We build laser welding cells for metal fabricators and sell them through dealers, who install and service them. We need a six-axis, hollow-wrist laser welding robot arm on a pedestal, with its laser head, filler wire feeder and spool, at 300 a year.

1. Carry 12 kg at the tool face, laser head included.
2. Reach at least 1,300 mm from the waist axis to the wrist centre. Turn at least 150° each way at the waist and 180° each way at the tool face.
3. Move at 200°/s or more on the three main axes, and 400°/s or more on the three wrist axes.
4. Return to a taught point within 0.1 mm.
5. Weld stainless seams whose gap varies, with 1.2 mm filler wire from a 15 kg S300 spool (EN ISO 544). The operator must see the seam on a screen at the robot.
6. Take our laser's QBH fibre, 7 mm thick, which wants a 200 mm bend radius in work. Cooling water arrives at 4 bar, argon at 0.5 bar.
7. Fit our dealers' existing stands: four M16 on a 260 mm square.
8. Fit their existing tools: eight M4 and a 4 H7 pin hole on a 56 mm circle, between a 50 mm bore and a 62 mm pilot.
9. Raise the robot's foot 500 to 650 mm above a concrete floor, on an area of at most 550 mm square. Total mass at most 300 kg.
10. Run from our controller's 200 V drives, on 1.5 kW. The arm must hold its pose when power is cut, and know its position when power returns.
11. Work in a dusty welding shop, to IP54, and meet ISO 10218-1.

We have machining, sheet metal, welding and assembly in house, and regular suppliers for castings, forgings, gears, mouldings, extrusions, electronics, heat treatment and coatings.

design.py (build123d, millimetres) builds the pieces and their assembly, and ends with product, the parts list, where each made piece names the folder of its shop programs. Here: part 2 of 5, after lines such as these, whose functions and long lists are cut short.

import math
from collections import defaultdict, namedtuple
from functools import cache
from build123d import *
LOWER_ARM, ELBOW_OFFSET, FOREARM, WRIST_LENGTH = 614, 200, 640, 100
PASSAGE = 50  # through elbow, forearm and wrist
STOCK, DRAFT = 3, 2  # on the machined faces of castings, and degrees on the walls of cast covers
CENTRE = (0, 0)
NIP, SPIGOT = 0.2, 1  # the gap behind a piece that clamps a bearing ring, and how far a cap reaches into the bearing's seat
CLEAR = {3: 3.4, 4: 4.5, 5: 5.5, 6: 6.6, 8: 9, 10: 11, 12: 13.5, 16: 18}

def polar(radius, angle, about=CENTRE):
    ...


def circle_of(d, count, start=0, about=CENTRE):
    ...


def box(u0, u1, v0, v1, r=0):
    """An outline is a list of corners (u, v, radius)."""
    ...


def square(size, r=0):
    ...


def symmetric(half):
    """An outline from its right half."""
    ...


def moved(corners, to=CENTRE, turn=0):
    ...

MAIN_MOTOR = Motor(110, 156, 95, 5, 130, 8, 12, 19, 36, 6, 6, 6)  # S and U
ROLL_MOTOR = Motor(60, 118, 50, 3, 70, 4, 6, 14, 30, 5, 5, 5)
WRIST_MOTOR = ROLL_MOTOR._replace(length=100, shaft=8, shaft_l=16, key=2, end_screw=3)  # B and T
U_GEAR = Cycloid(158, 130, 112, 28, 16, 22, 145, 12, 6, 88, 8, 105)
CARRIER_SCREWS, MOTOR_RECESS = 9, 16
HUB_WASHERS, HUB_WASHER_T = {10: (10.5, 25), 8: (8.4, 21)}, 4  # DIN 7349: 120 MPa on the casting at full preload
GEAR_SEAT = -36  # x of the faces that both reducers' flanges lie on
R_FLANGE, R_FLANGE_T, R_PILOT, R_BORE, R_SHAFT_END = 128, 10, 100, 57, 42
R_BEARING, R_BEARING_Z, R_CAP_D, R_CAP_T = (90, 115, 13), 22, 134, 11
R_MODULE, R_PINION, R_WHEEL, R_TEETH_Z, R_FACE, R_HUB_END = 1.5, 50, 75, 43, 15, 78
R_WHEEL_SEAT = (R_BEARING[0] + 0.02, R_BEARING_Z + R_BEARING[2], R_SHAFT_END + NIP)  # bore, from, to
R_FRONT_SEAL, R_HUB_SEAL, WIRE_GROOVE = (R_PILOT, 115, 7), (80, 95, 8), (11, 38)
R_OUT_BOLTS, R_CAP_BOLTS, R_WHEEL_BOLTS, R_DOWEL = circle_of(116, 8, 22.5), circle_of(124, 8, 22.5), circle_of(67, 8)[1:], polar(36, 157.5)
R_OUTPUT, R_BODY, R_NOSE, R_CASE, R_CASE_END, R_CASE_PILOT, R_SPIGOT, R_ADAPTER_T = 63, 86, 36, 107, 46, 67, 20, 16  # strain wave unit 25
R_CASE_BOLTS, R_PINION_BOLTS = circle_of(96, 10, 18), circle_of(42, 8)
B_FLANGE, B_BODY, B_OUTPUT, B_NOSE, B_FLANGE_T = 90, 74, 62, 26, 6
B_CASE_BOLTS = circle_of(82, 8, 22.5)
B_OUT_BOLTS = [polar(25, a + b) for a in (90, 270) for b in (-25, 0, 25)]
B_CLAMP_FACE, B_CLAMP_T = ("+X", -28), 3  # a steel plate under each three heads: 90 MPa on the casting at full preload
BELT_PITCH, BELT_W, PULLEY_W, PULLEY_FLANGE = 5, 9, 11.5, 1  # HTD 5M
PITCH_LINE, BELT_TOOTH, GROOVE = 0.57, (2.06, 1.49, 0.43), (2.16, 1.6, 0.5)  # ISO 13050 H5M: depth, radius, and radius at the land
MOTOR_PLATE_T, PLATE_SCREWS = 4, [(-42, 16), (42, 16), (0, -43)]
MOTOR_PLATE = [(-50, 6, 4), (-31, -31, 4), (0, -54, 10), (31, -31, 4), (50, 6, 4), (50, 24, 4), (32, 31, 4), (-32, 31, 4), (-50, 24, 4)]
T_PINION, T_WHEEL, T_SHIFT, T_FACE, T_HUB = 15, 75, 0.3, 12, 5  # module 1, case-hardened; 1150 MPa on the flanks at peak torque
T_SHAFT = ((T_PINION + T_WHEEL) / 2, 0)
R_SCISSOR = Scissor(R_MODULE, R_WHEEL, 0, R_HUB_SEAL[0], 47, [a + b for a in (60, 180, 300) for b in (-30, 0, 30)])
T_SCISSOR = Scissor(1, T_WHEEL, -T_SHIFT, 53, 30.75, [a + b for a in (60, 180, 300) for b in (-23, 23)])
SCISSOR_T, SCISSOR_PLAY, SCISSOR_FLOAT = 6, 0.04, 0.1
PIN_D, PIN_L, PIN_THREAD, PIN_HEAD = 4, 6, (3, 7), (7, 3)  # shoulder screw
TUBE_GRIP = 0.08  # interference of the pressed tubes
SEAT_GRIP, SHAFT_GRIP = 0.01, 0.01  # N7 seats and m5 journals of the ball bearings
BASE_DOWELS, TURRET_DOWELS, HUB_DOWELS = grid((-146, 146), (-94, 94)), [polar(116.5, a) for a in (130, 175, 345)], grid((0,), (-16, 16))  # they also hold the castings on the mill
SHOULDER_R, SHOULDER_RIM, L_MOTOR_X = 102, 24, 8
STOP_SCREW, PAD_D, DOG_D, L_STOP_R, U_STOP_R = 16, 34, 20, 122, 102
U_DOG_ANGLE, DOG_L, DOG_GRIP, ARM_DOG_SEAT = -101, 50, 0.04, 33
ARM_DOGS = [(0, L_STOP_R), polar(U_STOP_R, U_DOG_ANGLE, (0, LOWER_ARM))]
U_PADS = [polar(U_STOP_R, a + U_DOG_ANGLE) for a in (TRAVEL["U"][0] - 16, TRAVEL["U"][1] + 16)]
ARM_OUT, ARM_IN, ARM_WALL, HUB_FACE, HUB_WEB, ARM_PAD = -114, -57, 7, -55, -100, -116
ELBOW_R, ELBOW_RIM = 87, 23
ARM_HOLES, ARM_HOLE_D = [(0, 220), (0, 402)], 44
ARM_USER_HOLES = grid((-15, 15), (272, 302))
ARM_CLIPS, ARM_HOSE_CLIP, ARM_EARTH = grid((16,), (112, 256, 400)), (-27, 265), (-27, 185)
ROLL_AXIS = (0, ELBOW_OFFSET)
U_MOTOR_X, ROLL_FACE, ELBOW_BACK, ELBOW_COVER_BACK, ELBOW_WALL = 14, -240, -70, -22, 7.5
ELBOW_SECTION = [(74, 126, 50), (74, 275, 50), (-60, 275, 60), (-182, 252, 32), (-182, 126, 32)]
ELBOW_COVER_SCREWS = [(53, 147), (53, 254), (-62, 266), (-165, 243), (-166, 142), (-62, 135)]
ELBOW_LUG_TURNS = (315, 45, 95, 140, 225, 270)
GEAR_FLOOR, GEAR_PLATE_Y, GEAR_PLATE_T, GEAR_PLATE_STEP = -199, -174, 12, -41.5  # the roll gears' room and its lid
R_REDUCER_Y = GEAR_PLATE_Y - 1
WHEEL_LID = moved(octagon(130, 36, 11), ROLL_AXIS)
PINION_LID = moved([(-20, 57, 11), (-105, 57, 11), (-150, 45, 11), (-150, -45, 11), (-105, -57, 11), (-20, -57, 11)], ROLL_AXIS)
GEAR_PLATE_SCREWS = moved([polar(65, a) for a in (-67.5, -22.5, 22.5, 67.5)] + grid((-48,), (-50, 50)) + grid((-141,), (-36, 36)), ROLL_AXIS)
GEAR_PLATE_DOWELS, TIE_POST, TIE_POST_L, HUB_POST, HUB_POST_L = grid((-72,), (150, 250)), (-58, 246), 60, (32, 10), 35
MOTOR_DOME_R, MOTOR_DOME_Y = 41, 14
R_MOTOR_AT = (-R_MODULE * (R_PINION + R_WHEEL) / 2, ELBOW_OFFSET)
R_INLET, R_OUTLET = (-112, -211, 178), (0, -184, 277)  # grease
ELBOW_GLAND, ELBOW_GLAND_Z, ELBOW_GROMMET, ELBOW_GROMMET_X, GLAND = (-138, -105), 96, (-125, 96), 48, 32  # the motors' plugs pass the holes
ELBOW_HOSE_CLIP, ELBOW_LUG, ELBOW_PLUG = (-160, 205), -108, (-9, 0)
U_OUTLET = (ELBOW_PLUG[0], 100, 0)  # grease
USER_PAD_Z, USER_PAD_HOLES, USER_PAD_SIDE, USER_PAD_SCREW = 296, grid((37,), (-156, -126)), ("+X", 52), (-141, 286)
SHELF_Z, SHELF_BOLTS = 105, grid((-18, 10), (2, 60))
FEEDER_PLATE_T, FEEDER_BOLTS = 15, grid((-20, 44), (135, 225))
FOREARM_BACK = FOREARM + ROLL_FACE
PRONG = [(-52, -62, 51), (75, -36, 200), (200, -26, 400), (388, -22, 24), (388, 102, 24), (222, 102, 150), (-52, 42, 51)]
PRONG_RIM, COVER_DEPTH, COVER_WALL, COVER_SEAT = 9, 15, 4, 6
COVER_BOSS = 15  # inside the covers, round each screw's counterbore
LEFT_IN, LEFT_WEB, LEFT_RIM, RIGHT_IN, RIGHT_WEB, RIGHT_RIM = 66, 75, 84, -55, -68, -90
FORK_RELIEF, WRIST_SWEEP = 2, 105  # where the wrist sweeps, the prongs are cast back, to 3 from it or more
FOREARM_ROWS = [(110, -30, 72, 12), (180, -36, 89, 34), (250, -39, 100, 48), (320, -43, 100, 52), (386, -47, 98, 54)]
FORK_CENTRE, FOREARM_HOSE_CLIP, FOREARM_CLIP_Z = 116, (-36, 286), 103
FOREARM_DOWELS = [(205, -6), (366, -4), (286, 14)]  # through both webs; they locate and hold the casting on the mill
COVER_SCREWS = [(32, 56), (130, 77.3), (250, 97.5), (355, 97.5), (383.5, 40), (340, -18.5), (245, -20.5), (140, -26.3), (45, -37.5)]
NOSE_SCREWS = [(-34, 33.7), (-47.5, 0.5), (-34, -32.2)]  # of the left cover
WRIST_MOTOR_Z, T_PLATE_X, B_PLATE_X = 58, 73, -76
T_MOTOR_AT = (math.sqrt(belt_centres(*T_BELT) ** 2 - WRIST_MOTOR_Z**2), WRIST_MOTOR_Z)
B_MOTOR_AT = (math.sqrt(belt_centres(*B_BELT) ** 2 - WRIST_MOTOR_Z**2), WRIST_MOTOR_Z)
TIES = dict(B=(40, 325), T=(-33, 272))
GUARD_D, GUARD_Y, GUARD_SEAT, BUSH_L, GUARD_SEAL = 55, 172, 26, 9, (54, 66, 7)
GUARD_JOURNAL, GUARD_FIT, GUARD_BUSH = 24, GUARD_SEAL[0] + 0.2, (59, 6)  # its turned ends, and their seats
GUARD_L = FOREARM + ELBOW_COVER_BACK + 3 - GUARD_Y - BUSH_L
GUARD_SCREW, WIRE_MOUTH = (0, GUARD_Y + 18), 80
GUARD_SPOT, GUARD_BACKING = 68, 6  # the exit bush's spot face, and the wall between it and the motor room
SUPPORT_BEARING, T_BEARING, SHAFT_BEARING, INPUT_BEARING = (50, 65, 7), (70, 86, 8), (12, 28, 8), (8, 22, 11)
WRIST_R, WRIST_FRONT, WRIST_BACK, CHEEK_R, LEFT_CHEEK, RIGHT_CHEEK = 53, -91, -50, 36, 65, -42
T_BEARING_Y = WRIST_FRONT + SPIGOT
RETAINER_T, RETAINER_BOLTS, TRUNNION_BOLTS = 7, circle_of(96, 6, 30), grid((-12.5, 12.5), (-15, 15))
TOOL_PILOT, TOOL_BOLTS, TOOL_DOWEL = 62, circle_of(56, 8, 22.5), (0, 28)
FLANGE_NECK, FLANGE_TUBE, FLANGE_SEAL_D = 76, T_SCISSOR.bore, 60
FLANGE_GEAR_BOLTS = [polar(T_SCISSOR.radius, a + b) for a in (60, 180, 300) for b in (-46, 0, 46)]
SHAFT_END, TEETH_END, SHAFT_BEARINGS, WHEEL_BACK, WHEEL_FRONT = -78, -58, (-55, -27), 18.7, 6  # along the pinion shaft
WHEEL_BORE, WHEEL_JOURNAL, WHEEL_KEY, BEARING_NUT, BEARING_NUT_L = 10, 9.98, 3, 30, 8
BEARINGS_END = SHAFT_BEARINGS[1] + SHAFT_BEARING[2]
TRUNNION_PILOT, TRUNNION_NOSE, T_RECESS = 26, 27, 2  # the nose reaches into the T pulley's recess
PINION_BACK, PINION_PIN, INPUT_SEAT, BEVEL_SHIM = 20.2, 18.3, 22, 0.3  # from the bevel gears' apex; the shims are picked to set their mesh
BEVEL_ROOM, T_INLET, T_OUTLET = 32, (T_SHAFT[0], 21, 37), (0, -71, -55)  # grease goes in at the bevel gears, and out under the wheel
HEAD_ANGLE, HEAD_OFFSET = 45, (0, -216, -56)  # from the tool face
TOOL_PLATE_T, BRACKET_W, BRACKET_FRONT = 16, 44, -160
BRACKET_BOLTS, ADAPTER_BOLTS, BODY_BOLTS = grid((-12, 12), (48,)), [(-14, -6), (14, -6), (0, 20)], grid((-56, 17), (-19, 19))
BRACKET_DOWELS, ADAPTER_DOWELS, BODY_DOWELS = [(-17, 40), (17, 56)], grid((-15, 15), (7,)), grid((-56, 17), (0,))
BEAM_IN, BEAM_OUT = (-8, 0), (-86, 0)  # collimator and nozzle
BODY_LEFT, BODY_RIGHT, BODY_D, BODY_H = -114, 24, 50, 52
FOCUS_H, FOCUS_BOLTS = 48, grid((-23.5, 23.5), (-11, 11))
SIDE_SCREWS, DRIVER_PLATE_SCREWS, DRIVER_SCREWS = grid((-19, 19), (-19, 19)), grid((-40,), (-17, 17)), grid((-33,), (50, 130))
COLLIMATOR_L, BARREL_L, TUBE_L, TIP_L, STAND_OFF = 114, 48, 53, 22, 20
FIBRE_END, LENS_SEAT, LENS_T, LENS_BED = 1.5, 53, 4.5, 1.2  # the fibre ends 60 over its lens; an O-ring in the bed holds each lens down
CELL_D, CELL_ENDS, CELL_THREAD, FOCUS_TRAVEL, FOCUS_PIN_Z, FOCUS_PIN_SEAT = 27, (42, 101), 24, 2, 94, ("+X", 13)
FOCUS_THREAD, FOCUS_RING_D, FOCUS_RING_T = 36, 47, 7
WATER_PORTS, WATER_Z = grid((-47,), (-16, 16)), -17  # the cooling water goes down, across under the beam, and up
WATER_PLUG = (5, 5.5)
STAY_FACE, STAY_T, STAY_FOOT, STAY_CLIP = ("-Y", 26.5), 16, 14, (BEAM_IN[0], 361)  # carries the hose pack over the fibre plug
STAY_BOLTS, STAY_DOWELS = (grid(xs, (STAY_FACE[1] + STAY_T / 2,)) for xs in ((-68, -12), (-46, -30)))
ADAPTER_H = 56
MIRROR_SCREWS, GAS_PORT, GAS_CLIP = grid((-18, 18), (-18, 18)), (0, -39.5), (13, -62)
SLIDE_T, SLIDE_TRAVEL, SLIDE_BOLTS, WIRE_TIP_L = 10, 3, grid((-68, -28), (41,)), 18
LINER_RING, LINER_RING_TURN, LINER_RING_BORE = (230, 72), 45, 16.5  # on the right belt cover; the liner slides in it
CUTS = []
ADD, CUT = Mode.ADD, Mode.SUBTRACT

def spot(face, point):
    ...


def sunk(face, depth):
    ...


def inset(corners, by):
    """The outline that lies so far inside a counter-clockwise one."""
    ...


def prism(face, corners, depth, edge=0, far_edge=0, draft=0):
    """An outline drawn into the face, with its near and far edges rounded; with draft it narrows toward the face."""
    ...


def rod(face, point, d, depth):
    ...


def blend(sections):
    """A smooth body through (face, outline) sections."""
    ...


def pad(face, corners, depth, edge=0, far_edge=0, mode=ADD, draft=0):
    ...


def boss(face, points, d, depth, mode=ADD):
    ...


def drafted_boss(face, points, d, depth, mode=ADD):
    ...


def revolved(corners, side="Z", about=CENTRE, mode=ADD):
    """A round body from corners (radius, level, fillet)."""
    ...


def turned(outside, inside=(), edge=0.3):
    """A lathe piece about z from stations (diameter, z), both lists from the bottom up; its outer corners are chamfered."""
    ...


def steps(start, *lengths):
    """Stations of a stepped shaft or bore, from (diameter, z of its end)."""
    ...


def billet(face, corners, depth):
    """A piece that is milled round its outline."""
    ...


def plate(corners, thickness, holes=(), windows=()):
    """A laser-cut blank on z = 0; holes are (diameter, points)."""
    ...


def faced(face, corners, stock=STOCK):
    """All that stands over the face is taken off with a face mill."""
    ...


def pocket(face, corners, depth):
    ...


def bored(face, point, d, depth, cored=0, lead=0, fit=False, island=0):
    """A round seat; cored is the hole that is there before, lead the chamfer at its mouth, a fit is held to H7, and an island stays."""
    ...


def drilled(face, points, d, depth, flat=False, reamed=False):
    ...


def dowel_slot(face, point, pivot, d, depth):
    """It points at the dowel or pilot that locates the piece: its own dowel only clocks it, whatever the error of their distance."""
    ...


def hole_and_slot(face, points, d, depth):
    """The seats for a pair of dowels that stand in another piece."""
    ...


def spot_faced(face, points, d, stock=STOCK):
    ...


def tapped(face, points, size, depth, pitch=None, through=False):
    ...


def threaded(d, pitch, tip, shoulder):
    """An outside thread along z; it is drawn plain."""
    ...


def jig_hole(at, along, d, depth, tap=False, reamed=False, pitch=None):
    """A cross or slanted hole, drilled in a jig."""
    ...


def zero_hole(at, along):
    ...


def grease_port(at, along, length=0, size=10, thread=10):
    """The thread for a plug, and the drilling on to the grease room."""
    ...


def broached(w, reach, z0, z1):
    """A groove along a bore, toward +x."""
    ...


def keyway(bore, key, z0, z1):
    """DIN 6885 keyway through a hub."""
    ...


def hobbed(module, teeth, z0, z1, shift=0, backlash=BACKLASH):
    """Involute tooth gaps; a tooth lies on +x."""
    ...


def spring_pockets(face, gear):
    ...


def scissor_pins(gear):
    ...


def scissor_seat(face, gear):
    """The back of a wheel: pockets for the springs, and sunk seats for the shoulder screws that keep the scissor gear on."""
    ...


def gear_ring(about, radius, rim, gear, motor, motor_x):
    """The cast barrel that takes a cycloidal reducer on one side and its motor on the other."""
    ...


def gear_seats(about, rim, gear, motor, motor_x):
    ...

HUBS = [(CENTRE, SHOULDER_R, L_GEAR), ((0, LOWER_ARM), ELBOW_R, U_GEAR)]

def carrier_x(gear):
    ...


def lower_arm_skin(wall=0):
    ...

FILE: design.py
@cache
def lower_arm_casting():
    room = lower_arm_skin(ARM_WALL).cut(*[rod(("+X", 0), about, 2 * radius + 2, 150) for about, radius, _ in HUBS])
    with BuildPart() as casting:
        add(lower_arm_skin())
        for about, radius, _ in HUBS:
            revolved([(0, ARM_OUT - 1), (radius, ARM_OUT - 1, 14), (radius, HUB_FACE + STOCK), (0, HUB_FACE + STOCK)], "X", about)
        pad(("-X", ARM_PAD - STOCK), box(-39, 39, 98, 536, 12), 9)
        pad(("-Y", -56), [(-92, 223), (-92, 332), (-150, 318, 32), (-150, 238, 32)], 8, 2, 2)  # ear that guards the hose pack
        add(room, mode=CUT)
        boss(("+X", HUB_FACE + STOCK - 0.5), ARM_DOGS, DOG_D + 20, ARM_DOG_SEAT + 8)
        pad(("+X", HUB_FACE + 1.5), box(-32, 32, 470, 545, 8), 5, edge=2)  # pad under the elbow's hub
        pad(("+Y", 59), box(-100, -64, 258, 322, 8), 9, edge=4)  # pad on the back edge
        pad(("+X", HUB_FACE - 5), moved(box(SHOULDER_R - 4, SHOULDER_R + 4, -14, 14, 3), turn=230), 42, 2, 2)  # rib across the hub
        pad(("-Z", -SHOULDER_R - 1 - STOCK), box(-92, -58, -13, 13, 3), 7)  # pad under the shoulder's hub
        boss(("+X", ARM_IN + 2), ARM_HOLES, ARM_HOLE_D, 14, CUT)
        for about, _, gear in HUBS:
            skirt, floor, dish = gear.flange_d / 2 - 2, carrier_x(gear) + STOCK, gear.out_pcd / 2 + 16
            revolved([(0, floor - 9), (26, floor - 9, 3), (32, floor, 3), (skirt, floor, 5), (skirt, HUB_FACE + 5), (0, HUB_FACE + 5)],
                     "X", about, CUT)
            revolved([(0, ARM_OUT - 2), (dish + 6, ARM_OUT - 2), (dish, HUB_WEB - 2, 3), (0, HUB_WEB - 2)], "X", about, CUT)
    return casting.part


def make_lower_arm():
    seat = ("-X", ARM_PAD)
    with BuildPart() as piece:
        add(lower_arm_casting())
        pocket(sunk(seat, -STOCK), box(-41, 41, 96, 538, 12), STOCK)
        pocket(("+X", HUB_FACE), box(-28, 28, -SHOULDER_R - 25, -SHOULDER_R - 1, 11), 39)
        for dog in ARM_DOGS:
            bored(("+X", HUB_FACE + STOCK), dog, DOG_D + 22, STOCK)
            bored(("+X", HUB_FACE), dog, DOG_D, ARM_DOG_SEAT, lead=0.5, fit=True)
        tapped(("+X", ARM_IN), ARM_USER_HOLES, 6, ARM_WALL + 1, through=True)
        zero_hole((HUB_FACE - 17, -SHOULDER_R, 0), (0, 1, 0))
        zero_hole((HUB_FACE - 17, ELBOW_R, LOWER_ARM), (0, -1, 0))
        tapped(seat, [*ARM_CLIPS, ARM_HOSE_CLIP, ARM_EARTH], 5, 10, through=True)
        for about, radius, gear in HUBS:
            bolts = circle_of(gear.out_pcd, CARRIER_SCREWS, 0, about)
            for dowel in moved(HUB_DOWELS, about):
                jig_hole((HUB_WEB - 2, *dowel), (1, 0, 0), 8, 20)
            for bolt in bolts:
                bored(("-X", HUB_WEB - STOCK), bolt, HUB_WASHERS[gear.out_screw][1] + 1, STOCK)
            bored(("+X", HUB_FACE + STOCK), about, 2 * radius + 3, STOCK, cored=gear.flange_d - 4)
            bored(("+X", HUB_FACE), about, gear.flange_d + 2, 10, cored=gear.flange_d - 4, lead=1)
            bored(("+X", carrier_x(gear) + STOCK), about, gear.carrier, STOCK, cored=72, lead=0.5, fit=True)
            drilled(("+X", carrier_x(gear)), bolts, CLEAR[gear.out_screw], carrier_x(gear) - HUB_WEB + 1)
    return piece.part


def make_stop_dog():
    with BuildPart() as piece:
        turned(steps(0, (DOG_D + DOG_GRIP, DOG_L)), edge=1)
    return piece.part


# ================================================================ elbow
# z, x from and to, y from and to, corner radius
NECK_ROWS = [(-58, -33, 17, -60, 20, 12), (0, -33, 21, -116, 10, 16), (55, -33, 33, -166, -10, 20), (110, -36, 48, -208, -42, 24),
             (165, -46, 60, -226, -74, 26)]


@cache
def elbow_casting():
    back = ("+Y", ELBOW_BACK + STOCK)
    with BuildPart() as casting:
        add(blend([(("+Z", z), box(x0, x1, y0, y1, r)) for z, x0, x1, y0, y1, r in NECK_ROWS]))
        pad(back, ELBOW_SECTION, 140, far_edge=24)
        revolved([(0, ROLL_FACE + 1), (72, ROLL_FACE + 1, 3), (73, -205), (73, -170), (0, -170)], "Y", ROLL_AXIS)  # nose round the roll bearing
        pad(("+Z", SHELF_Z + STOCK), box(-34, 20, -12, 68, 8), 70)  # shelf of the feeder
        pad(("+X", 12), box(-16, 16, ELBOW_LUG, -70, 8), 30, 3, 3)  # grease lugs
        boss(("+Y", U_OUTLET[1]), [U_OUTLET[::2]], 22, 20)
        boss(("-Y", R_INLET[1]), [R_INLET[::2]], 20, 8)
        boss(("+Z", R_OUTLET[2]), [R_OUTLET[:2]], 20, 12)
        pad(("+Z", USER_PAD_Z + STOCK), box(22, 52, -170, -112, 8), 43)  # pad for the user's fittings
        boss(("-X", GEAR_SEAT - STOCK), U_PADS, PAD_D - 2, 12)
        gear_ring(CENTRE, ELBOW_R, ELBOW_RIM, U_GEAR, MAIN_MOTOR, U_MOTOR_X)
        revolved([(0, ELBOW_GLAND_Z), (24, ELBOW_GLAND_Z), (32, 138), (0, 138)], "Z", ELBOW_GLAND)
        boss(("+X", ELBOW_GROMMET_X + STOCK), [ELBOW_GROMMET], 43, 16)
        fillet(casting.edges(Select.NEW), 3)
        pad(sunk(back, -1), inset(ELBOW_SECTION, ELBOW_WALL), ELBOW_BACK - GEAR_PLATE_Y + 1, far_edge=3, mode=CUT)  # motor room
        for about, teeth in ((ROLL_AXIS, R_WHEEL), (R_MOTOR_AT, R_PINION)):  # gear room
            boss(("-Y", GEAR_FLOOR), [about], R_MODULE * (teeth + 2) + 5, 26, CUT)
        add(blend([(("+Z", 50), box(-24, 22, -140, -92, 12)), (("+Z", 95), box(-26, 35, -168, -84, 14)), (("+Z", 145), box(-30, 40, -164, -92, 16))]),
            mode=CUT)  # hollow neck
        revolved([(0, ELBOW_GLAND_Z + 10), (18, ELBOW_GLAND_Z + 10), (26, 146), (0, 146)], "Z", ELBOW_GLAND, CUT)
        boss(back, ELBOW_COVER_SCREWS, 13, 24)
        pad(sunk(back, -30), box(-56, 68, 116, 175), 30, far_edge=3, mode=CUT)  # the neck steps back under the cover
        boss(("-Y", ROLL_FACE), [ROLL_AXIS], R_CAP_D - 4, R_BEARING_Z - SPIGOT - STOCK, CUT)
        boss(("-Y", ROLL_FACE), [ROLL_AXIS], R_PILOT, 50, CUT)
    return casting.part


def make_elbow_housing():
    nose, cap, back = ("-Y", ROLL_FACE + 1), ("-Y", ROLL_FACE + R_BEARING_Z - SPIGOT), ("+Y", ELBOW_BACK)
    with BuildPart() as piece:
        add(elbow_casting())
        pocket(sunk(back, -STOCK), box(-196, 88, 125, 290, 11), STOCK)
        tapped(back, ELBOW_COVER_SCREWS, 4, 10)
        for lid in (WHEEL_LID, PINION_LID):
            pocket(("+Y", GEAR_PLATE_Y + 2 * STOCK), [(u, v, 12) for u, v, _ in inset(lid, -1)], 2 * STOCK)
        tapped(("+Y", GEAR_PLATE_Y), GEAR_PLATE_SCREWS, 5, 10)
        for dowel in GEAR_PLATE_DOWELS:
            jig_hole(spot(("+Y", GEAR_PLATE_Y), dowel), (0, -1, 0), 5, 6, reamed=True)
        bored(nose, ROLL_AXIS, R_CAP_D + 1, cap[1] - nose[1], cored=R_PILOT)
        bored(cap, ROLL_AXIS, R_BEARING[1], R_BEARING[2] + SPIGOT, cored=R_PILOT, lead=0.5, fit=True)
        bored(sunk(cap, R_BEARING[2] + SPIGOT), ROLL_AXIS, R_PILOT + 6, 12, cored=R_PILOT)
        tapped(cap, moved(R_CAP_BOLTS, ROLL_AXIS), 4, 12)
        bored(("-X", GEAR_SEAT - STOCK), CENTRE, 2 * ELBOW_R + 2, STOCK, cored=U_GEAR.pilot - 2 * STOCK)
        gear_seats(CENTRE, ELBOW_RIM, U_GEAR, MAIN_MOTOR, U_MOTOR_X)
        spot_faced(("-X", GEAR_SEAT), U_PADS, PAD_D + 2)
        tapped(("-X", GEAR_SEAT), U_PADS, STOP_SCREW, 33)
        spot_faced(("+X", ELBOW_GROMMET_X), [ELBOW_GROMMET], 45, 6)
        tapped(("+X", ELBOW_GROMMET_X), [ELBOW_GROMMET], GLAND, 18, pitch=1.5, through=True)
        pocket(("+Z", SHELF_Z + 6), box(-46, 32, -18, 80, 11), 6)
        faced(("+Z", USER_PAD_Z), box(20, 54, -172, -110))
        tapped(("+Z", USER_PAD_Z), USER_PAD_HOLES, 6, 12)
        tapped(USER_PAD_SIDE, [USER_PAD_SCREW], 6, 10)
        tapped(("+Z", SHELF_Z), SHELF_BOLTS, 6, 17)
        tapped(("-Z", ELBOW_GLAND_Z), [ELBOW_GLAND], GLAND, 11, pitch=1.5, through=True)
        tapped(("-Z", ELBOW_LUG), [ELBOW_PLUG], 10, 10, pitch=1)
        drilled(("-Z", ELBOW_LUG), [ELBOW_PLUG], 6, 52)
        grease_port(U_OUTLET, (0, -1, 0), 44)
        grease_port(R_INLET, (0, 1, 0), thread=14.5)
        grease_port(R_OUTLET, (0, 0, -1), 20)
        zero_hole((GEAR_SEAT + 9, ELBOW_R, 0), (0, -1, 0))
        zero_hole((0, ROLL_FACE + 30, ELBOW_OFFSET + 73), (0, 0, -1))
    return piece.part


@cache
def elbow_cover_casting():
    back, depth = ("+Y", ELBOW_COVER_BACK), ELBOW_COVER_BACK - ELBOW_BACK + STOCK
    with BuildPart() as casting:
        pad(back, ELBOW_SECTION, depth, edge=16, draft=DRAFT)
        pad(sunk(back, 5), inset(ELBOW_SECTION, 5), depth, edge=11, mode=CUT, draft=DRAFT)
        for screw, turn in zip(ELBOW_COVER_SCREWS, ELBOW_LUG_TURNS):
            pad(("-Y", ELBOW_BACK - STOCK), moved([(-8, -6, 7), (20, -20, 3), (20, 20, 3), (-8, 6, 7)], screw, turn), depth - 2, draft=DRAFT)
        pad(back, ELBOW_SECTION, depth, edge=16, mode=Mode.INTERSECT, draft=DRAFT)
        drafted_boss(sunk(back, -STOCK - 1), [ELBOW_HOSE_CLIP], 24, 8)
        drafted_boss(sunk(back, -STOCK - 1), [ROLL_AXIS], 86, 6)
        for wall, mode in ((0, ADD), (5, CUT)):  # dome over the roll motor
            r, top, foot = MOTOR_DOME_R - wall, MOTOR_DOME_Y - wall, ELBOW_COVER_BACK - 2 - wall
            revolved([(0, foot), (r + 1, foot), (r - 1, top, 12 - wall), (0, top)], "Y", R_MOTOR_AT, mode)
    return casting.part


def make_elbow_cover():
    back = ("+Y", ELBOW_COVER_BACK + 1)
    with BuildPart() as piece:
        add(elbow_cover_casting())
        faced(("-Y", ELBOW_BACK), box(-184, 76, 123, 277))
        drilled(("-Y", ELBOW_BACK), ELBOW_COVER_SCREWS, CLEAR[4], 34)
        drilled(back, ELBOW_COVER_SCREWS, 8, 17, flat=True)
        bored(sunk(back, -STOCK), ROLL_AXIS, 90, STOCK)
        bored(back, ROLL_AXIS, GUARD_SEAL[1] + 6, 7, lead=0.5, fit=True)
        spot_faced(back, [ELBOW_HOSE_CLIP], 26)
        tapped(back, [ELBOW_HOSE_CLIP], 5, 8, through=True)
    return piece.part


def make_entry_bush():  # holds the seal and the bush in which the conduit guard turns
    with BuildPart() as piece:
        turned(steps(-12, (GUARD_SEAL[1] + 6 + TUBE_GRIP, 0), (80, 6)),
               steps(-12, (GUARD_SEAL[1], -5), (GUARD_BUSH[0], GUARD_BUSH[1] - 5), (GUARD_D + 1, 3), (PASSAGE, 6)), edge=0.6)
    return piece.part


def make_guard_bush():
    d, length = GUARD_BUSH
    with BuildPart() as piece:
        turned(steps(0, (d + TUBE_GRIP, length)), steps(0, (GUARD_FIT + 0.1, length)), edge=0.5)
    return piece.part


def make_roll_shaft():  # the wrist motors' wires lie in its groove, outside the conduit guard
    end = ("+Z", R_SHAFT_END)
    with BuildPart() as piece:
        turned(steps(-2.8, (R_PILOT - 0.02, 0), (R_FLANGE, R_FLANGE_T), (R_FRONT_SEAL[0], R_BEARING_Z), (R_BEARING[0], R_SHAFT_END)),
               steps(-2.8, (R_BORE, R_SHAFT_END)), edge=0.6)
        drilled(("+Z", R_FLANGE_T), R_OUT_BOLTS, 9, 5, flat=True)
        drilled(("+Z", R_FLANGE_T), R_OUT_BOLTS, CLEAR[5], R_FLANGE_T)
        tapped(end, R_WHEEL_BOLTS, 5, 16)
        drilled(end, [R_DOWEL], 5, 7.5, reamed=True)
        broached(*WIRE_GROOVE, -2.8, R_SHAFT_END)
    return piece.part


def make_roll_cap():  # z runs forward from the bearing
    top = ("+Z", R_CAP_T)
    with BuildPart() as piece:
        turned(steps(0, (R_BEARING[1] - 0.06, SPIGOT + NIP), (R_CAP_D, R_CAP_T)),
               steps(0, (R_PILOT + 6, R_CAP_T - R_FRONT_SEAL[2]), (R_FRONT_SEAL[1], R_CAP_T)))
        drilled(top, R_CAP_BOLTS, 7.4, 4, flat=True)
        drilled(top, R_CAP_BOLTS, CLEAR[4], R_CAP_T - SPIGOT)
    return piece.part


def make_roll_wheel():  # its nose clamps the bearing's inner ring
    bore, nose, floor = R_WHEEL_SEAT
    with BuildPart() as piece:
        turned(steps(nose, (R_PILOT, R_TEETH_Z), (R_MODULE * (R_WHEEL + 2), R_TEETH_Z + R_FACE), (R_HUB_SEAL[0], R_HUB_END)),
               steps(nose, (bore, floor), (R_BORE, R_HUB_END)), edge=0.5)
        drilled(("-Z", floor), R_WHEEL_BOLTS, CLEAR[5], R_HUB_END - floor)
        dowel_slot(("-Z", floor), R_DOWEL, CENTRE, 5, 4.6)
        tapped(("+Z", R_HUB_END), [HUB_POST], 5, 10)
        scissor_seat(("+Z", R_TEETH_Z + R_FACE), R_SCISSOR)
        broached(*WIRE_GROOVE, floor, R_HUB_END)
        hobbed(R_MODULE, R_WHEEL, R_TEETH_Z, R_TEETH_Z + R_FACE)
    return piece.part


def make_scissor_gear(gear):  # its top lies on the wheel
    top = ("+Z", SCISSOR_T)
    with BuildPart() as piece:
        turned(steps(0, (gear.module * (gear.teeth + 2 + 2 * gear.shift), SCISSOR_T)), steps(0, (gear.bore + SCISSOR_PLAY, SCISSOR_T)))
        spring_pockets(top, gear)
        drilled(top, scissor_pins(gear), PIN_D + 1, SCISSOR_T)
        drilled(("-Z", 0), scissor_pins(gear), PIN_HEAD[0] + 0.7, PIN_HEAD[1] + SCISSOR_FLOAT, flat=True)
        hobbed(gear.module, gear.teeth, 0, SCISSOR_T, gear.shift)
    return piece.part


def make_roll_pinion():
    seat, face = R_REDUCER_Y - ROLL_FACE - R_TEETH_Z, R_FACE + SCISSOR_T
    with BuildPart() as piece:
        turned(steps(0, (R_MODULE * (R_PINION + 2), face), (60, seat), (R_SPIGOT - 0.02, seat + 4)))
        drilled(("-Z", 0), R_PINION_BOLTS, 14, 8.5, flat=True)
        drilled(("-Z", 0), R_PINION_BOLTS, CLEAR[8], seat)
        hobbed(R_MODULE, R_PINION, 0, face)
    return piece.part

def make_gear_plate():  # shuts the gear room and carries the reducer
    front, back = ("-Y", GEAR_PLATE_Y), ("+Y", R_REDUCER_Y + R_NOSE)
    thick = back[1] - front[1]
    with BuildPart() as piece:
        upper, lower = moved([(-37, 57, 11), (-37, -57, 11)], ROLL_AXIS)
        billet(front, [*WHEEL_LID[:4], upper, *PINION_LID[1:-1], lower, *WHEEL_LID[6:]], thick)
        bored(front, R_MOTOR_AT, R_BODY, thick + 0.5, lead=0.5, fit=True)
        bored(front, ROLL_AXIS, R_HUB_SEAL[1], R_HUB_SEAL[2], lead=0.5, fit=True)
        bored(sunk(front, R_HUB_SEAL[2]), ROLL_AXIS, R_HUB_SEAL[0] + 2, thick - R_HUB_SEAL[2] + 0.5)
        drilled(front, GEAR_PLATE_SCREWS, CLEAR[5], GEAR_PLATE_T + 1)
        hole_and_slot(front, GEAR_PLATE_DOWELS, 5, 7)
        pocket(back, moved(box(GEAR_PLATE_STEP, 80, -80, 80, 11), ROLL_AXIS), thick - GEAR_PLATE_T)
        drilled(back, GEAR_PLATE_SCREWS[4:], 9.5, thick - GEAR_PLATE_T, flat=True)
        tapped(back, [*moved(R_CASE_BOLTS, R_MOTOR_AT), TIE_POST], 5, 11)
    return piece.part


def make_motor_adapter():
    top = ("+Z", R_ADAPTER_T)
    with BuildPart() as piece:
        turned(steps(0, (R_CASE, R_ADAPTER_T)), steps(0, (R_CASE_PILOT, 3.3), (ROLL_MOTOR.pilot, R_ADAPTER_T)), edge=0.5)
        drilled(top, R_CASE_BOLTS, CLEAR[5], R_ADAPTER_T)
        tapped(top, circle_of(ROLL_MOTOR.pcd, 4, 45), ROLL_MOTOR.screw, 8)
    return piece.part


def make_motor_plate():  # its slots tension the belt
    with BuildPart() as piece:
        plate(MOTOR_PLATE, MOTOR_PLATE_T, [(ROLL_MOTOR.pilot + 0.3, [CENTRE])], [moved(box(-4, 4, -2.25, 2.25, 2.25), p) for p in PLATE_SCREWS])
        for screw in circle_of(ROLL_MOTOR.pcd, 4, 45):
            jig_hole((*screw, MOTOR_PLATE_T), (0, 0, -1), 4, MOTOR_PLATE_T + 2, tap=True)
    return piece.part


def make_pulley(teeth, recess=0):  # the two pulleys of a belt have their flanges on opposite sides
    d = round(teeth * BELT_PITCH / math.pi - 2 * PITCH_LINE, 2)
    depth, r, tip = GROOVE
    a, b = d / 2 - depth + r, d / 2 - tip
    turn = math.degrees(math.acos((a**2 + b**2 - (r + tip) ** 2) / (2 * a * b)))
    hollow, corner, land = Vector(a, 0), Vector(polar(b, turn)), Vector(polar(d / 2, turn))
    side = hollow + (corner - hollow) * (r / (r + tip))
    rounding = [(p.X, p.Y) for p in (land, corner + (land + side - corner * 2).normalized() * tip, side)]
    groove = [rounding, [rounding[2], (a - r, 0), (side.X, -side.Y)], [(x, -y) for x, y in rounding[::-1]]]
    mouth = Wire.make_polygon([groove[2][2], polar(d / 2 + 1, -turn), polar(d / 2 + 1, turn), rounding[0]], close=False)
    gap = Pos(0, 0, PULLEY_FLANGE) * Face(Wire([Edge.make_three_point_arc(*arc) for arc in groove] + list(mouth.edges())))
    with BuildPart() as piece:
        turned(steps(0, (d + 4, PULLEY_FLANGE), (d, PULLEY_W)), steps(0, (WRIST_MOTOR.shaft, PULLEY_W)))
        extrude([gap.rotate(Axis.Z, 360 * k / teeth) for k in range(teeth)], PULLEY_W, dir=(0, 0, 1), mode=CUT)
        CUTS.append(dict(kind="grooves", face=("+Z", PULLEY_W), teeth=teeth, arcs=groove, depth=PULLEY_W - PULLEY_FLANGE))
        keyway(WRIST_MOTOR.shaft, WRIST_MOTOR.key, 0, PULLEY_W)
        if recess:
            bored(("+Z", PULLEY_W), CENTRE, TRUNNION_NOSE + 3, recess)
    return piece.part


def make_feeder_plate():
    with BuildPart() as piece:
        plate([(-34, -12, 5), (24, -12, 5), (62, 22, 10), (62, 250, 10), (-34, 250, 10)], FEEDER_PLATE_T)
        for bolt in SHELF_BOLTS + FEEDER_BOLTS:
            jig_hole((*bolt, FEEDER_PLATE_T), (0, 0, -1), CLEAR[6], FEEDER_PLATE_T + 1)
    return piece.part


# ================================================================ forearm
def forearm_skin(wall=0):
    return blend([(("+Y", y), inset([(-61, z0, r), (LEFT_IN + 4, z0, r), (LEFT_IN + 4, z1, 4), (-61, z1, 4)], wall)) for y, z0, z1, r in FOREARM_ROWS])


@cache
def forearm_casting():
    def fork(wall):
        return prism(("+Z", 130), box(RIGHT_IN + 0.5 - wall, LEFT_IN - 0.5 + wall, 0, FORK_CENTRE + 58 + wall, 50 + wall), 200)
    backing = rod(("+Y", GUARD_Y + GUARD_BACKING), CENTRE, GUARD_SPOT + 2 * GUARD_BACKING, 16)
    room = forearm_skin(6).cut(fork(7), backing, prism(("+Y", 420), square(300), 40))
    with BuildPart() as casting:
        add(forearm_skin().cut(fork(0)))
        pad(("+X", LEFT_RIM + STOCK), PRONG, LEFT_RIM + STOCK - LEFT_IN, far_edge=4)
        pad(("-X", RIGHT_RIM - STOCK), PRONG, RIGHT_IN - RIGHT_RIM + STOCK, far_edge=4)
        revolved([(0, 330), (38, 330), (48, 366, 30), (66, 381, 4), (66, FOREARM_BACK + STOCK), (0, FOREARM_BACK + STOCK)],
                 "Y")  # flange to the roll shaft
        add(room, mode=CUT)
        revolved([(0, LEFT_IN), (WRIST_SWEEP, LEFT_IN), (WRIST_SWEEP - 10, LEFT_IN + FORK_RELIEF), (0, LEFT_IN + FORK_RELIEF)], "X", mode=CUT)
        revolved([(B_FLANGE / 2, RIGHT_IN), (B_FLANGE / 2 + 1, RIGHT_IN - FORK_RELIEF), (WRIST_SWEEP - 5, RIGHT_IN - FORK_RELIEF),
                  (WRIST_SWEEP, RIGHT_IN)], "X", mode=CUT)
        boss(("-Y", GUARD_Y - STOCK), [CENTRE], 66, GUARD_SEAT + STOCK - 1)
        boss(("-Z", -39), [GUARD_SCREW], 12, 10)
        for tie, turn in zip(TIES.values(), (0, 180)):  # bridges for the cable ties
            pad(("+Z", 3), moved(box(3.2, 30, -13, 13, 3), tie, turn), 6)
            pad(("+Z", 3), moved(box(8.2, 17, -7, 7, 3), tie, turn), 6, mode=CUT)
        pad(("+X", LEFT_RIM + 5), inset(PRONG, PRONG_RIM), LEFT_RIM + 5 - LEFT_WEB, far_edge=2, mode=CUT)  # belt rooms
        pad(("-X", RIGHT_RIM - 5), inset(PRONG, PRONG_RIM), RIGHT_WEB - RIGHT_RIM + 3, far_edge=3, mode=CUT)
        boss(("-X", B_PLATE_X - STOCK), moved(PLATE_SCREWS, B_MOTOR_AT), 16, 12)
        pad(("+X", LEFT_WEB + 1), moved(box(-34, 34, -32, 32, 4), T_MOTOR_AT), 16, mode=CUT)  # each motor goes in from its belt's side
        pad(("-X", B_PLATE_X - 5), moved(box(-34, 34, -32, 32, 4), B_MOTOR_AT), 30, mode=CUT)
        pad(("+X", LEFT_WEB + 1), box(310, 368, 8, 86, 10), 16, mode=CUT)  # and is plugged from the other
        pad(("-X", RIGHT_WEB - 4), box(205, 266, 8, 84, 10), 21, mode=CUT)
        boss(("-Y", GUARD_Y - 5), [CENTRE], GUARD_D - 2 * STOCK, GUARD_SEAT + 6, CUT)
        boss(("+Y", FOREARM_BACK + 5), [CENTRE], WIRE_MOUTH, 30, CUT)
        boss(("+Z", FOREARM_CLIP_Z), [FOREARM_HOSE_CLIP], 24, 9)
    return casting.part


def make_forearm():
    left, right, back = ("+X", LEFT_RIM), ("-X", RIGHT_RIM), ("+Y", FOREARM_BACK)
    with BuildPart() as piece:
        add(forearm_casting())
        for dowel in FOREARM_DOWELS:
            jig_hole((LEFT_WEB, *dowel), (-1, 0, 0), 8, 30)
            jig_hole((RIGHT_WEB - 2, *dowel), (1, 0, 0), 8, 30)
        for rim in (left, right):
            faced(rim, box(-54, 390, -54, 104))
            tapped(rim, cover_screws(rim == left), 4, 9)
        pocket(("+X", LEFT_WEB + 3), moved(inset(MOTOR_PLATE, -2.5), T_MOTOR_AT), LEFT_WEB + 3 - T_PLATE_X)
        tapped(("+X", T_PLATE_X), moved(PLATE_SCREWS, T_MOTOR_AT), 4, 10, through=True)
        bored(("+X", LEFT_WEB), CENTRE, SUPPORT_BEARING[1] - 0.6, LEFT_WEB - LEFT_IN + 1, lead=0.8)
        # Both seats of the bend axis are fine-bored in line, from the right.
        bored(("-X", LEFT_IN - 1), CENTRE, SUPPORT_BEARING[1] - SEAT_GRIP, LEFT_WEB - LEFT_IN + 2, cored=SUPPORT_BEARING[1] - 0.6, fit=True)
        spot_faced(("-X", B_PLATE_X), moved(PLATE_SCREWS, B_MOTOR_AT), 18)
        tapped(("-X", B_PLATE_X), moved(PLATE_SCREWS, B_MOTOR_AT), 4, 10)
        bored(right, CENTRE, B_FLANGE + 2, RIGHT_WEB - RIGHT_RIM)
        bored(("-X", RIGHT_WEB), CENTRE, B_BODY, RIGHT_IN - RIGHT_WEB + 1, lead=0.5, fit=True)
        tapped(("-X", RIGHT_WEB), B_CASE_BOLTS, 4, RIGHT_IN - RIGHT_WEB, through=True)
        faced(back, square(136))
        bored(back, CENTRE, R_PILOT, 3, cored=WIRE_MOUTH, lead=0.5, fit=True)
        tapped(back, R_OUT_BOLTS, 5, 13)
        bored(("-Y", GUARD_Y - 8), CENTRE, GUARD_SPOT, 8, cored=GUARD_D - 2 * STOCK)
        bored(("-Y", GUARD_Y), CENTRE, GUARD_FIT, GUARD_SEAT, cored=GUARD_D - 2 * STOCK, fit=True)
        tapped(("-Z", -39), [GUARD_SCREW], 4, 13, through=True)
        zero_hole((0, FOREARM_BACK - 7, 66), (0, 0, -1))
        zero_hole((RIGHT_IN - 8, 0, 54), (0, 0, -1))
        tapped(("+Z", FOREARM_CLIP_Z), [FOREARM_HOSE_CLIP], 5, 10, through=True)
    return piece.part


def cover_screws(left):
    return COVER_SCREWS + NOSE_SCREWS * left


def cover_faces(left):
    """The joint face of a belt cover, and its outside."""
    return (("-X", LEFT_RIM), ("+X", LEFT_RIM + COVER_DEPTH)) if left else (("+X", RIGHT_RIM), ("-X", RIGHT_RIM - COVER_DEPTH))


@cache
def belt_cover_casting(left):
    joint, outside = cover_faces(left)
    with BuildPart() as room:
        pad(sunk(outside, COVER_WALL), inset(PRONG, PRONG_RIM), COVER_DEPTH + STOCK, edge=3, draft=DRAFT)
        drafted_boss(sunk(joint, 5), cover_screws(left), COVER_BOSS, 7, CUT)
    with BuildPart() as casting:
        pad(outside, PRONG, COVER_DEPTH + STOCK, edge=7, draft=DRAFT)
        add(room.part, mode=CUT)
        if not left:
            drafted_boss(sunk(joint, 5), [LINER_RING], 12, 7)
    return casting.part


def make_belt_cover(left):
    joint, outside = cover_faces(left)
    with BuildPart() as piece:
        add(belt_cover_casting(left))
        faced(joint, box(-54, 390, -54, 104))
        drilled(outside, cover_screws(left), 8.5, COVER_SEAT, flat=True)
        drilled(joint, cover_screws(left), CLEAR[4], COVER_DEPTH - COVER_SEAT + 1)
        if not left:
            tapped(outside, [LINER_RING], 5, 10, through=True)
    return piece.part


def make_conduit_guard():  # walls the passage off from all drives, from the fork to the back of the elbow
    end = [(GUARD_SEAL[0] - 1, 0), (GUARD_SEAL[0], 1.5), (GUARD_SEAL[0], GUARD_JOURNAL), (GUARD_D, GUARD_JOURNAL + 1.5)]
    with BuildPart() as piece:
        turned(end + [(d, GUARD_L - z) for d, z in end[::-1]], steps(0, (PASSAGE, GUARD_L)), edge=0.4)
    return piece.part


def make_exit_bush():
    with BuildPart() as piece:
        turned(steps(-BUSH_L, (GUARD_FIT + TUBE_GRIP, 0), (62, 4)), steps(-BUSH_L, (PASSAGE, 4)), edge=0.6)
    return piece.part


# ================================================================ wrist
@cache
def wrist_casting():
    cheek = [(-70, -43), (CHEEK_R, -34, 33), (CHEEK_R, 34, 33), (-70, 43)]
    with BuildPart() as casting:
        revolved([(0, WRIST_FRONT - STOCK), (WRIST_R, WRIST_FRONT - STOCK), (WRIST_R, WRIST_BACK, 6), (0, WRIST_BACK)], "Y")
        pad(("+X", LEFT_CHEEK + 2), [(-86, -18, 8), (-56, -39, 20), *cheek[1:3], (-56, 39, 20), (-86, 18, 8)],
            LEFT_CHEEK + 2 - PASSAGE / 2 - 0.5, 5, 3)
        fillet(casting.edges(Select.NEW), 4)
        pad(("-X", RIGHT_CHEEK - STOCK), [(-80, -22, 8), (-56, -39, 20), *cheek[1:3], (-56, 39, 20), (-80, 22, 8)],
            -RIGHT_CHEEK + STOCK - PASSAGE / 2 - 0.5, 2, 3)
        fillet(casting.edges(Select.NEW), 2)
        boss(("+Z", T_INLET[2]), [T_INLET[:2]], 16, 20)
        boss(("-Z", T_OUTLET[2]), [T_OUTLET[:2]], 16, 6)
        boss(("-Y", WRIST_FRONT - 5), [CENTRE], 76, 35, CUT)
        boss(("-Y", WRIST_FRONT - 5), [CENTRE], PASSAGE - 1, 50, CUT)
    return casting.part


def make_wrist_housing():
    front, left, right, back = ("-Y", WRIST_FRONT), ("+X", LEFT_CHEEK), ("-X", RIGHT_CHEEK), ("+Y", CHEEK_R)
    nut = ("+Y", BEARINGS_END + BEARING_NUT_L)
    with BuildPart() as piece:
        add(wrist_casting())
        faced(front, square(110))
        bored(front, CENTRE, T_BEARING[1], SPIGOT + T_BEARING[2], cored=76, lead=0.5, fit=True)
        bored(sunk(front, SPIGOT + T_BEARING[2]), CENTRE, 82, 24, cored=PASSAGE - 1)
        bored(sunk(front, 33), CENTRE, FLANGE_SEAL_D, 4, cored=PASSAGE - 1, lead=0.5, fit=True)
        bored(sunk(front, 37), CENTRE, FLANGE_TUBE + 1, 5, cored=PASSAGE - 1)
        tapped(front, RETAINER_BOLTS, 3, 9)
        faced(left, box(-88, 38, -42, 42), 2)
        bored(left, CENTRE, TRUNNION_PILOT, 2.5, lead=0.5, fit=True)
        bored(sunk(left, 2.5), CENTRE, 20, 9.5)
        tapped(left, TRUNNION_BOLTS, 4, 9.2)  # they open into the bevel room, so their screws go in with sealant
        drilled(left, B_OUT_BOLTS, 9, LEFT_CHEEK - PASSAGE / 2, flat=True)  # the bend reducer's screws go in through this cheek
        bored(sunk(right, -STOCK), CENTRE, B_BODY + 4, STOCK - 1.5)
        bored(sunk(right, -1.5), CENTRE, B_OUTPUT, 1.5, lead=0.3, fit=True)
        drilled(right, B_OUT_BOLTS, CLEAR[5], B_CLAMP_FACE[1] - RIGHT_CHEEK + STOCK)
        pocket(back, box(B_CLAMP_FACE[1], -4, -52, 52, 11), 2 * CHEEK_R - 12)
        bored(back, T_SHAFT, BEVEL_ROOM, CHEEK_R - nut[1], lead=0.5)
        tapped(nut, [T_SHAFT], BEARING_NUT, BEARING_NUT_L - 2.5, pitch=1)  # its core hole leads the bearings in
        bored(nut, T_SHAFT, SHAFT_BEARING[1] - SEAT_GRIP, nut[1] - SHAFT_BEARINGS[0], fit=True)
        drilled(("+Y", SHAFT_BEARINGS[0]), [T_SHAFT], 22, SHAFT_BEARINGS[0] - SHAFT_END + 1, flat=True)
        grease_port(T_INLET, (0, 0, -1), 24, size=8)
        grease_port(T_OUTLET, (0, 0, 1), 17, size=8)
        zero_hole((RIGHT_CHEEK + 7, 0, 38), (0, 0, -1))
        zero_hole((0, -72, WRIST_R), (0, 0, -1))
    return piece.part


def make_tool_flange():
    """Its tool face lies on z = 0."""
    seat = -WRIST_LENGTH - T_BEARING_Y
    back = seat - T_BEARING[2] + NIP
    with BuildPart() as piece:
        turned(steps(-50, (FLANGE_TUBE - 0.02, back), (T_BEARING[0], seat), (FLANGE_NECK, -2.5), (TOOL_PILOT - 0.02, 0)), steps(-50, (PASSAGE, 0)))
        tapped(("+Z", 0), TOOL_BOLTS, 4, 8)
        drilled(("+Z", 0), [TOOL_DOWEL], 4, 5, reamed=True)
        for point in FLANGE_GEAR_BOLTS:
            jig_hole((*point, back), (0, 0, 1), 3, 7.5, tap=True)
    return piece.part


def make_flange_gear():  # its hub clamps the bearing's inner ring
    top = ("+Z", T_HUB + T_FACE)
    with BuildPart() as piece:
        turned(steps(0, (74, T_HUB), (T_WHEEL + 2 - 2 * T_SHIFT, top[1])), steps(0, (FLANGE_TUBE, top[1])))
        drilled(top, FLANGE_GEAR_BOLTS, 6, 3.3, flat=True)
        drilled(top, FLANGE_GEAR_BOLTS, CLEAR[3], top[1])
        scissor_seat(top, T_SCISSOR)
        hobbed(1, T_WHEEL, 0, top[1], -T_SHIFT)
    return piece.part


def make_retainer():
    with BuildPart() as piece:
        turned(steps(0, (T_BEARING[1] - 0.06, SPIGOT + NIP), (104, RETAINER_T)), steps(0, (81, 3), (86, RETAINER_T)))
        drilled(("+Z", RETAINER_T), RETAINER_BOLTS, 6, 3.5, flat=True)
        drilled(("+Z", RETAINER_T), RETAINER_BOLTS, CLEAR[3], RETAINER_T - SPIGOT)
    return piece.part


def make_pinion_shaft():  # z is the wrist's y; the end screw clamps bevel wheel, bearings and spacers against the pinion
    end, key = -WHEEL_FRONT - 0.5, -(WHEEL_BACK + WHEEL_FRONT) / 2
    with BuildPart() as piece:
        turned(steps(SHAFT_END, (T_PINION + 2 + 2 * T_SHIFT, TEETH_END), (SHAFT_BEARING[0] + SHAFT_GRIP, BEARINGS_END - NIP), (WHEEL_JOURNAL, end)))
        pocket(("+X", WHEEL_BORE / 2), box(-WHEEL_KEY / 2, WHEEL_KEY / 2, key - 5, key + 5, WHEEL_KEY / 2), 0.6 * WHEEL_KEY)  # DIN 6885 A 3x3x10
        jig_hole((0, 0, end), (0, 0, -1), 4, 10, tap=True)
        hobbed(1, T_PINION, SHAFT_END, TEETH_END, T_SHIFT)  # the hob crowns the teeth by 0.008
    return piece.part


def make_bearing_nut():  # clamps the outer rings of the pinion shaft's bearings
    with BuildPart() as piece:
        turned(steps(0, (27, 1.5), (28.5, 3.5), (BEARING_NUT, BEARING_NUT_L)), steps(0, (23, 1.5), (18, BEARING_NUT_L)))
        threaded(BEARING_NUT, 1, BEARING_NUT_L, 1.5)
        for hole in circle_of(23, 4):  # for a pin spanner
            jig_hole((*hole, BEARING_NUT_L), (0, 0, -1), 2.5, 4)
    return piece.part


def make_bend_clamp_plate():
    with BuildPart() as piece:
        plate(symmetric([(18, 15, 3), (18, 27, 4), (6, 32, 6)]), B_CLAMP_T, [(CLEAR[5], B_OUT_BOLTS[:3])])
    return piece.part


def make_input_shaft():  # z runs out from the bevel gears' apex; the end screw clamps pulley and bearing against the collar
    end = T_PLATE_X + WRIST_MOTOR.shaft_l - T_SHAFT[0]
    with BuildPart() as piece:
        turned(steps(11, (5.98, PINION_BACK), (12, INPUT_SEAT - BEVEL_SHIM), (INPUT_BEARING[0], end)))
        pocket(("+X", 4), box(-1, 1, end - 8.9, end - 0.9, 1), 1.2)  # DIN 6885 A 2x2x8
        jig_hole((3, 0, PINION_PIN), (-1, 0, 0), 2, 7)
        jig_hole((0, 0, end), (0, 0, -1), 3, 8, tap=True)
    return piece.part


def make_trunnion():  # the lip in its nose takes the bevel pinion's thrust
    with BuildPart() as piece:
        turned(steps(-2, (TRUNNION_PILOT - 0.02, 0), (SUPPORT_BEARING[0], 10), (54, 12), (TRUNNION_NOSE, 14.5)),
               steps(-2, (INPUT_BEARING[1] - SEAT_GRIP, 2 + INPUT_BEARING[2]), (19, 14.5)))
        drilled(("+Z", 12), TRUNNION_BOLTS, 7.5, 4, flat=True)
        drilled(("+Z", 12), TRUNNION_BOLTS, CLEAR[4], 12)
    return piece.part


# ================================================================ laser head
def make_tool_plate():
    """The tool face lies on z = 0; +y points up the slope."""
    with BuildPart() as piece:
        billet(("+Z", TOOL_PLATE_T), [(-42, -42, 41), (42, -42, 41), (42, 22, 30), (24, 62, 6), (-24, 62, 6), (-42, 22, 30)], TOOL_PLATE_T + 2)
        drilled(("+Z", TOOL_PLATE_T), TOOL_BOLTS, 8, 3, flat=True)
        drilled(("+Z", TOOL_PLATE_T), TOOL_BOLTS, CLEAR[4], TOOL_PLATE_T + 2)
        drilled(("+Z", TOOL_PLATE_T), BRACKET_BOLTS, CLEAR[6], TOOL_PLATE_T + 2)
        bored(("-Z", -2), CENTRE, TOOL_PILOT, 2, lead=0.3, fit=True)
        drilled(("-Z", -2), BRACKET_BOLTS, 11, 7, flat=True)
        drilled(("-Z", 0), [TOOL_DOWEL], 4, 6, reamed=True)
        hole_and_slot(("+Z", TOOL_PLATE_T), BRACKET_DOWELS, 5, 7)
    return piece.part


def on_tool_plate(up):
    """y and z from the tool face's centre of a place on the tool plate's front."""
    return polar(up, 180 - HEAD_ANGLE, polar(TOOL_PLATE_T, 180 + HEAD_ANGLE))


def make_head_bracket():
    with BuildPart() as piece:
        billet(("+X", BRACKET_W / 2), [on_tool_plate(34), on_tool_plate(62), (-118, 32, 45), (BRACKET_FRONT, 4, 14), (BRACKET_FRONT, -70),
                                       (-134, -70), (-134, -18, 20), (-106, 4, 20), (-48, 2, 12)], BRACKET_W)
        for x, up in BRACKET_BOLTS:
            jig_hole((x, *on_tool_plate(up)), (0, *polar(1, 180 + HEAD_ANGLE)), 6, 16, tap=True)
        for x, z in ADAPTER_BOLTS:
            jig_hole((x, BRACKET_FRONT, z + HEAD_OFFSET[2]), (0, 1, 0), CLEAR[6], 28)
        for x, up in BRACKET_DOWELS:
            jig_hole((x, *on_tool_plate(up)), (0, *polar(1, 180 + HEAD_ANGLE)), 5, 6, reamed=True)
        for x, z in ADAPTER_DOWELS:
            jig_hole((x, BRACKET_FRONT, z + HEAD_OFFSET[2]), (0, 1, 0), 5, 6, reamed=True)
    return piece.part


def make_head_adapter():
    top, front, back = ("+Z", ADAPTER_H / 2), ("-Y", BODY_D / 2), ("+Y", BRACKET_FRONT - HEAD_OFFSET[1])
    with BuildPart() as piece:
        billet(top, [(-96, front[1], 2), (BODY_RIGHT + 2, front[1], 2), (BODY_RIGHT + 2, back[1], 2), (-72, back[1], 11), (-80, 65, 3), (-96, 65, 3)],
               ADAPTER_H)
        tapped(top, STAY_BOLTS, 6, 16)
        hole_and_slot(top, STAY_DOWELS, 5, 7)
        tapped(("-Z", -ADAPTER_H / 2), SLIDE_BOLTS, 5, 11)
        drilled(back, BODY_BOLTS, 9.5, 19, flat=True)
        drilled(front, BODY_BOLTS, CLEAR[5], 13)
        hole_and_slot(front, BODY_DOWELS, 5, 7)
        tapped(back, ADAPTER_BOLTS, 6, 16)
        hole_and_slot(back, ADAPTER_DOWELS, 5, 7)
    return piece.part


def make_hose_stay():  # it lies as on the head; 100 N at the clip give 25 MPa at the root
    under, foot, (x, z) = ADAPTER_H / 2, ADAPTER_H / 2 + STAY_FOOT, STAY_CLIP
    with BuildPart() as piece:
        billet(STAY_FACE, [(-76, under, 1), (-4, under, 1), (-4, foot, 2), (-25, foot, 6.5), (-31, z - 50, 20), (x + 10, z - 12, 8),
                           (x + 10, z + 10, 3), (x - 10, z + 10, 5), (-47, z - 40, 30), (-55, foot, 6.5), (-76, foot, 2)], STAY_T)
        tapped(STAY_FACE, [STAY_CLIP], 5, 11)
        for bolt in STAY_BOLTS:
            jig_hole((*bolt, under), (0, 0, 1), CLEAR[6], STAY_FOOT + 3)
        for dowel in STAY_DOWELS:
            jig_hole((*dowel, under), (0, 0, 1), 5, 6, reamed=True)
    return piece.part


def make_head_body():
    top, under, front, back, end = ("+Z", BODY_H / 2), ("-Z", -BODY_H / 2), ("-Y", -BODY_D / 2), ("+Y", BODY_D / 2), ("-X", BODY_LEFT)
    with BuildPart() as piece:
        billet(top, box(BODY_LEFT, BODY_RIGHT, -BODY_D / 2, BODY_D / 2, 2), BODY_H)
        drilled(top, [BEAM_IN], 24, 42, flat=True)  # the beam's way
        drilled(top, [BEAM_OUT], 24, BODY_H)
        tapped(top, [BEAM_IN, BEAM_OUT], 32, 8, pitch=1)
        tapped(top, WATER_PORTS, 5, 6)
        drilled(top, WATER_PORTS, 4.2, BODY_H / 2 - WATER_Z + 2)
        drilled(back, [(WATER_PORTS[0][0], WATER_Z)], WATER_PLUG[0], WATER_PLUG[1] + NIP, flat=True)
        drilled(back, [(WATER_PORTS[0][0], WATER_Z)], 4, BODY_D / 2 - WATER_PORTS[0][1])
        tapped(under, moved(FOCUS_BOLTS, BEAM_OUT), 4, 8)
        drilled(end, [CENTRE], 22, BEAM_IN[0] - BODY_LEFT)
        tapped(end, SIDE_SCREWS, 3, 7)
        for beam in (BEAM_IN, BEAM_OUT):
            bored(front, beam, 28, 38, lead=0.5)
        tapped(front, DRIVER_PLATE_SCREWS, 4, 8)
        tapped(front, moved(MIRROR_SCREWS, BEAM_IN) + moved(MIRROR_SCREWS, BEAM_OUT), 3, 6)
        tapped(back, BODY_BOLTS, 5, 9)
        drilled(back, BODY_DOWELS, 5, 6, reamed=True)
    return piece.part


def make_head_side_cover():
    with BuildPart() as piece:
        plate(square(46, 3), 2, [(CLEAR[3], SIDE_SCREWS)])
    return piece.part


def make_driver_plate():
    with BuildPart() as piece:
        plate([(-58, -24, 3), (-33, -24, 3), (-33, 28, 3), (8, 28, 3), (8, 152, 3), (-42, 152, 3), (-58, 28, 3)], 3,
              [(CLEAR[4], DRIVER_PLATE_SCREWS + DRIVER_SCREWS)])
    return piece.part


def make_collimator():
    shoulder, reach = FOCUS_PIN_Z - 16, PIN_D / 2 + 0.05
    with BuildPart() as piece:
        turned(steps(-6, (32, -2), (30.5, 0), (40, 12), (44, shoulder), (FOCUS_THREAD - 1.5, shoulder + 2), (FOCUS_THREAD, COLLIMATOR_L)),
               steps(-6, (CELL_D, CELL_ENDS[1] + FOCUS_TRAVEL + 1), (23, COLLIMATOR_L)))
        threaded(32, 1, -6, 0)
        threaded(FOCUS_THREAD, 1, COLLIMATOR_L, shoulder)
        tapped(("+Z", COLLIMATOR_L), [CENTRE], 24, 10, pitch=1, through=True)
        pocket(("+X", FOCUS_THREAD / 2), moved(box(-reach, reach, -reach - FOCUS_TRAVEL, reach + FOCUS_TRAVEL, reach), (0, FOCUS_PIN_Z)), 5.5)
    return piece.part


def make_lens_cell():  # it lies as in the collimator, and covers the slot from inside
    low, high = CELL_ENDS
    with BuildPart() as piece:
        turned(steps(low, (CELL_D - 0.04, high)),
               steps(low, (CELL_THREAD - 1, LENS_SEAT - LENS_BED), (20.1, LENS_SEAT + LENS_T), (17, FOCUS_PIN_Z - 6), (12, high)))
        tapped(("-Z", low), [CENTRE], CELL_THREAD, 8, pitch=1)
        spot_faced(FOCUS_PIN_SEAT, [(0, FOCUS_PIN_Z)], PIN_D + 1, 1)
        tapped(FOCUS_PIN_SEAT, [(0, FOCUS_PIN_Z)], *PIN_THREAD, through=True)
    return piece.part


def make_focus_ring():
    with BuildPart() as piece:
        turned(steps(0, (FOCUS_RING_D, FOCUS_RING_T)), steps(0, (FOCUS_THREAD - 1, FOCUS_RING_T)), edge=0.5)
        tapped(("-Z", 0), [CENTRE], FOCUS_THREAD, FOCUS_RING_T, pitch=1, through=True)
        for angle in range(0, 360, 60):  # for a hook spanner
            jig_hole((*polar(FOCUS_RING_D / 2, angle), FOCUS_RING_T / 2), (*polar(-1, angle), 0), 3, 3)
    return piece.part


def make_lens_sleeve():  # it is screwed into the cell, against the collimating lens's O-ring
    low, high = CELL_ENDS[0], LENS_SEAT - LENS_BED
    with BuildPart() as piece:
        turned(steps(low - 9, (CELL_D - 1, low), (CELL_THREAD - 1.5, low + 2), (CELL_THREAD, low + 7), (CELL_THREAD - 2, high)), steps(low - 9, (16.5, high)))
        threaded(CELL_THREAD, 1, high, low)
    return piece.part
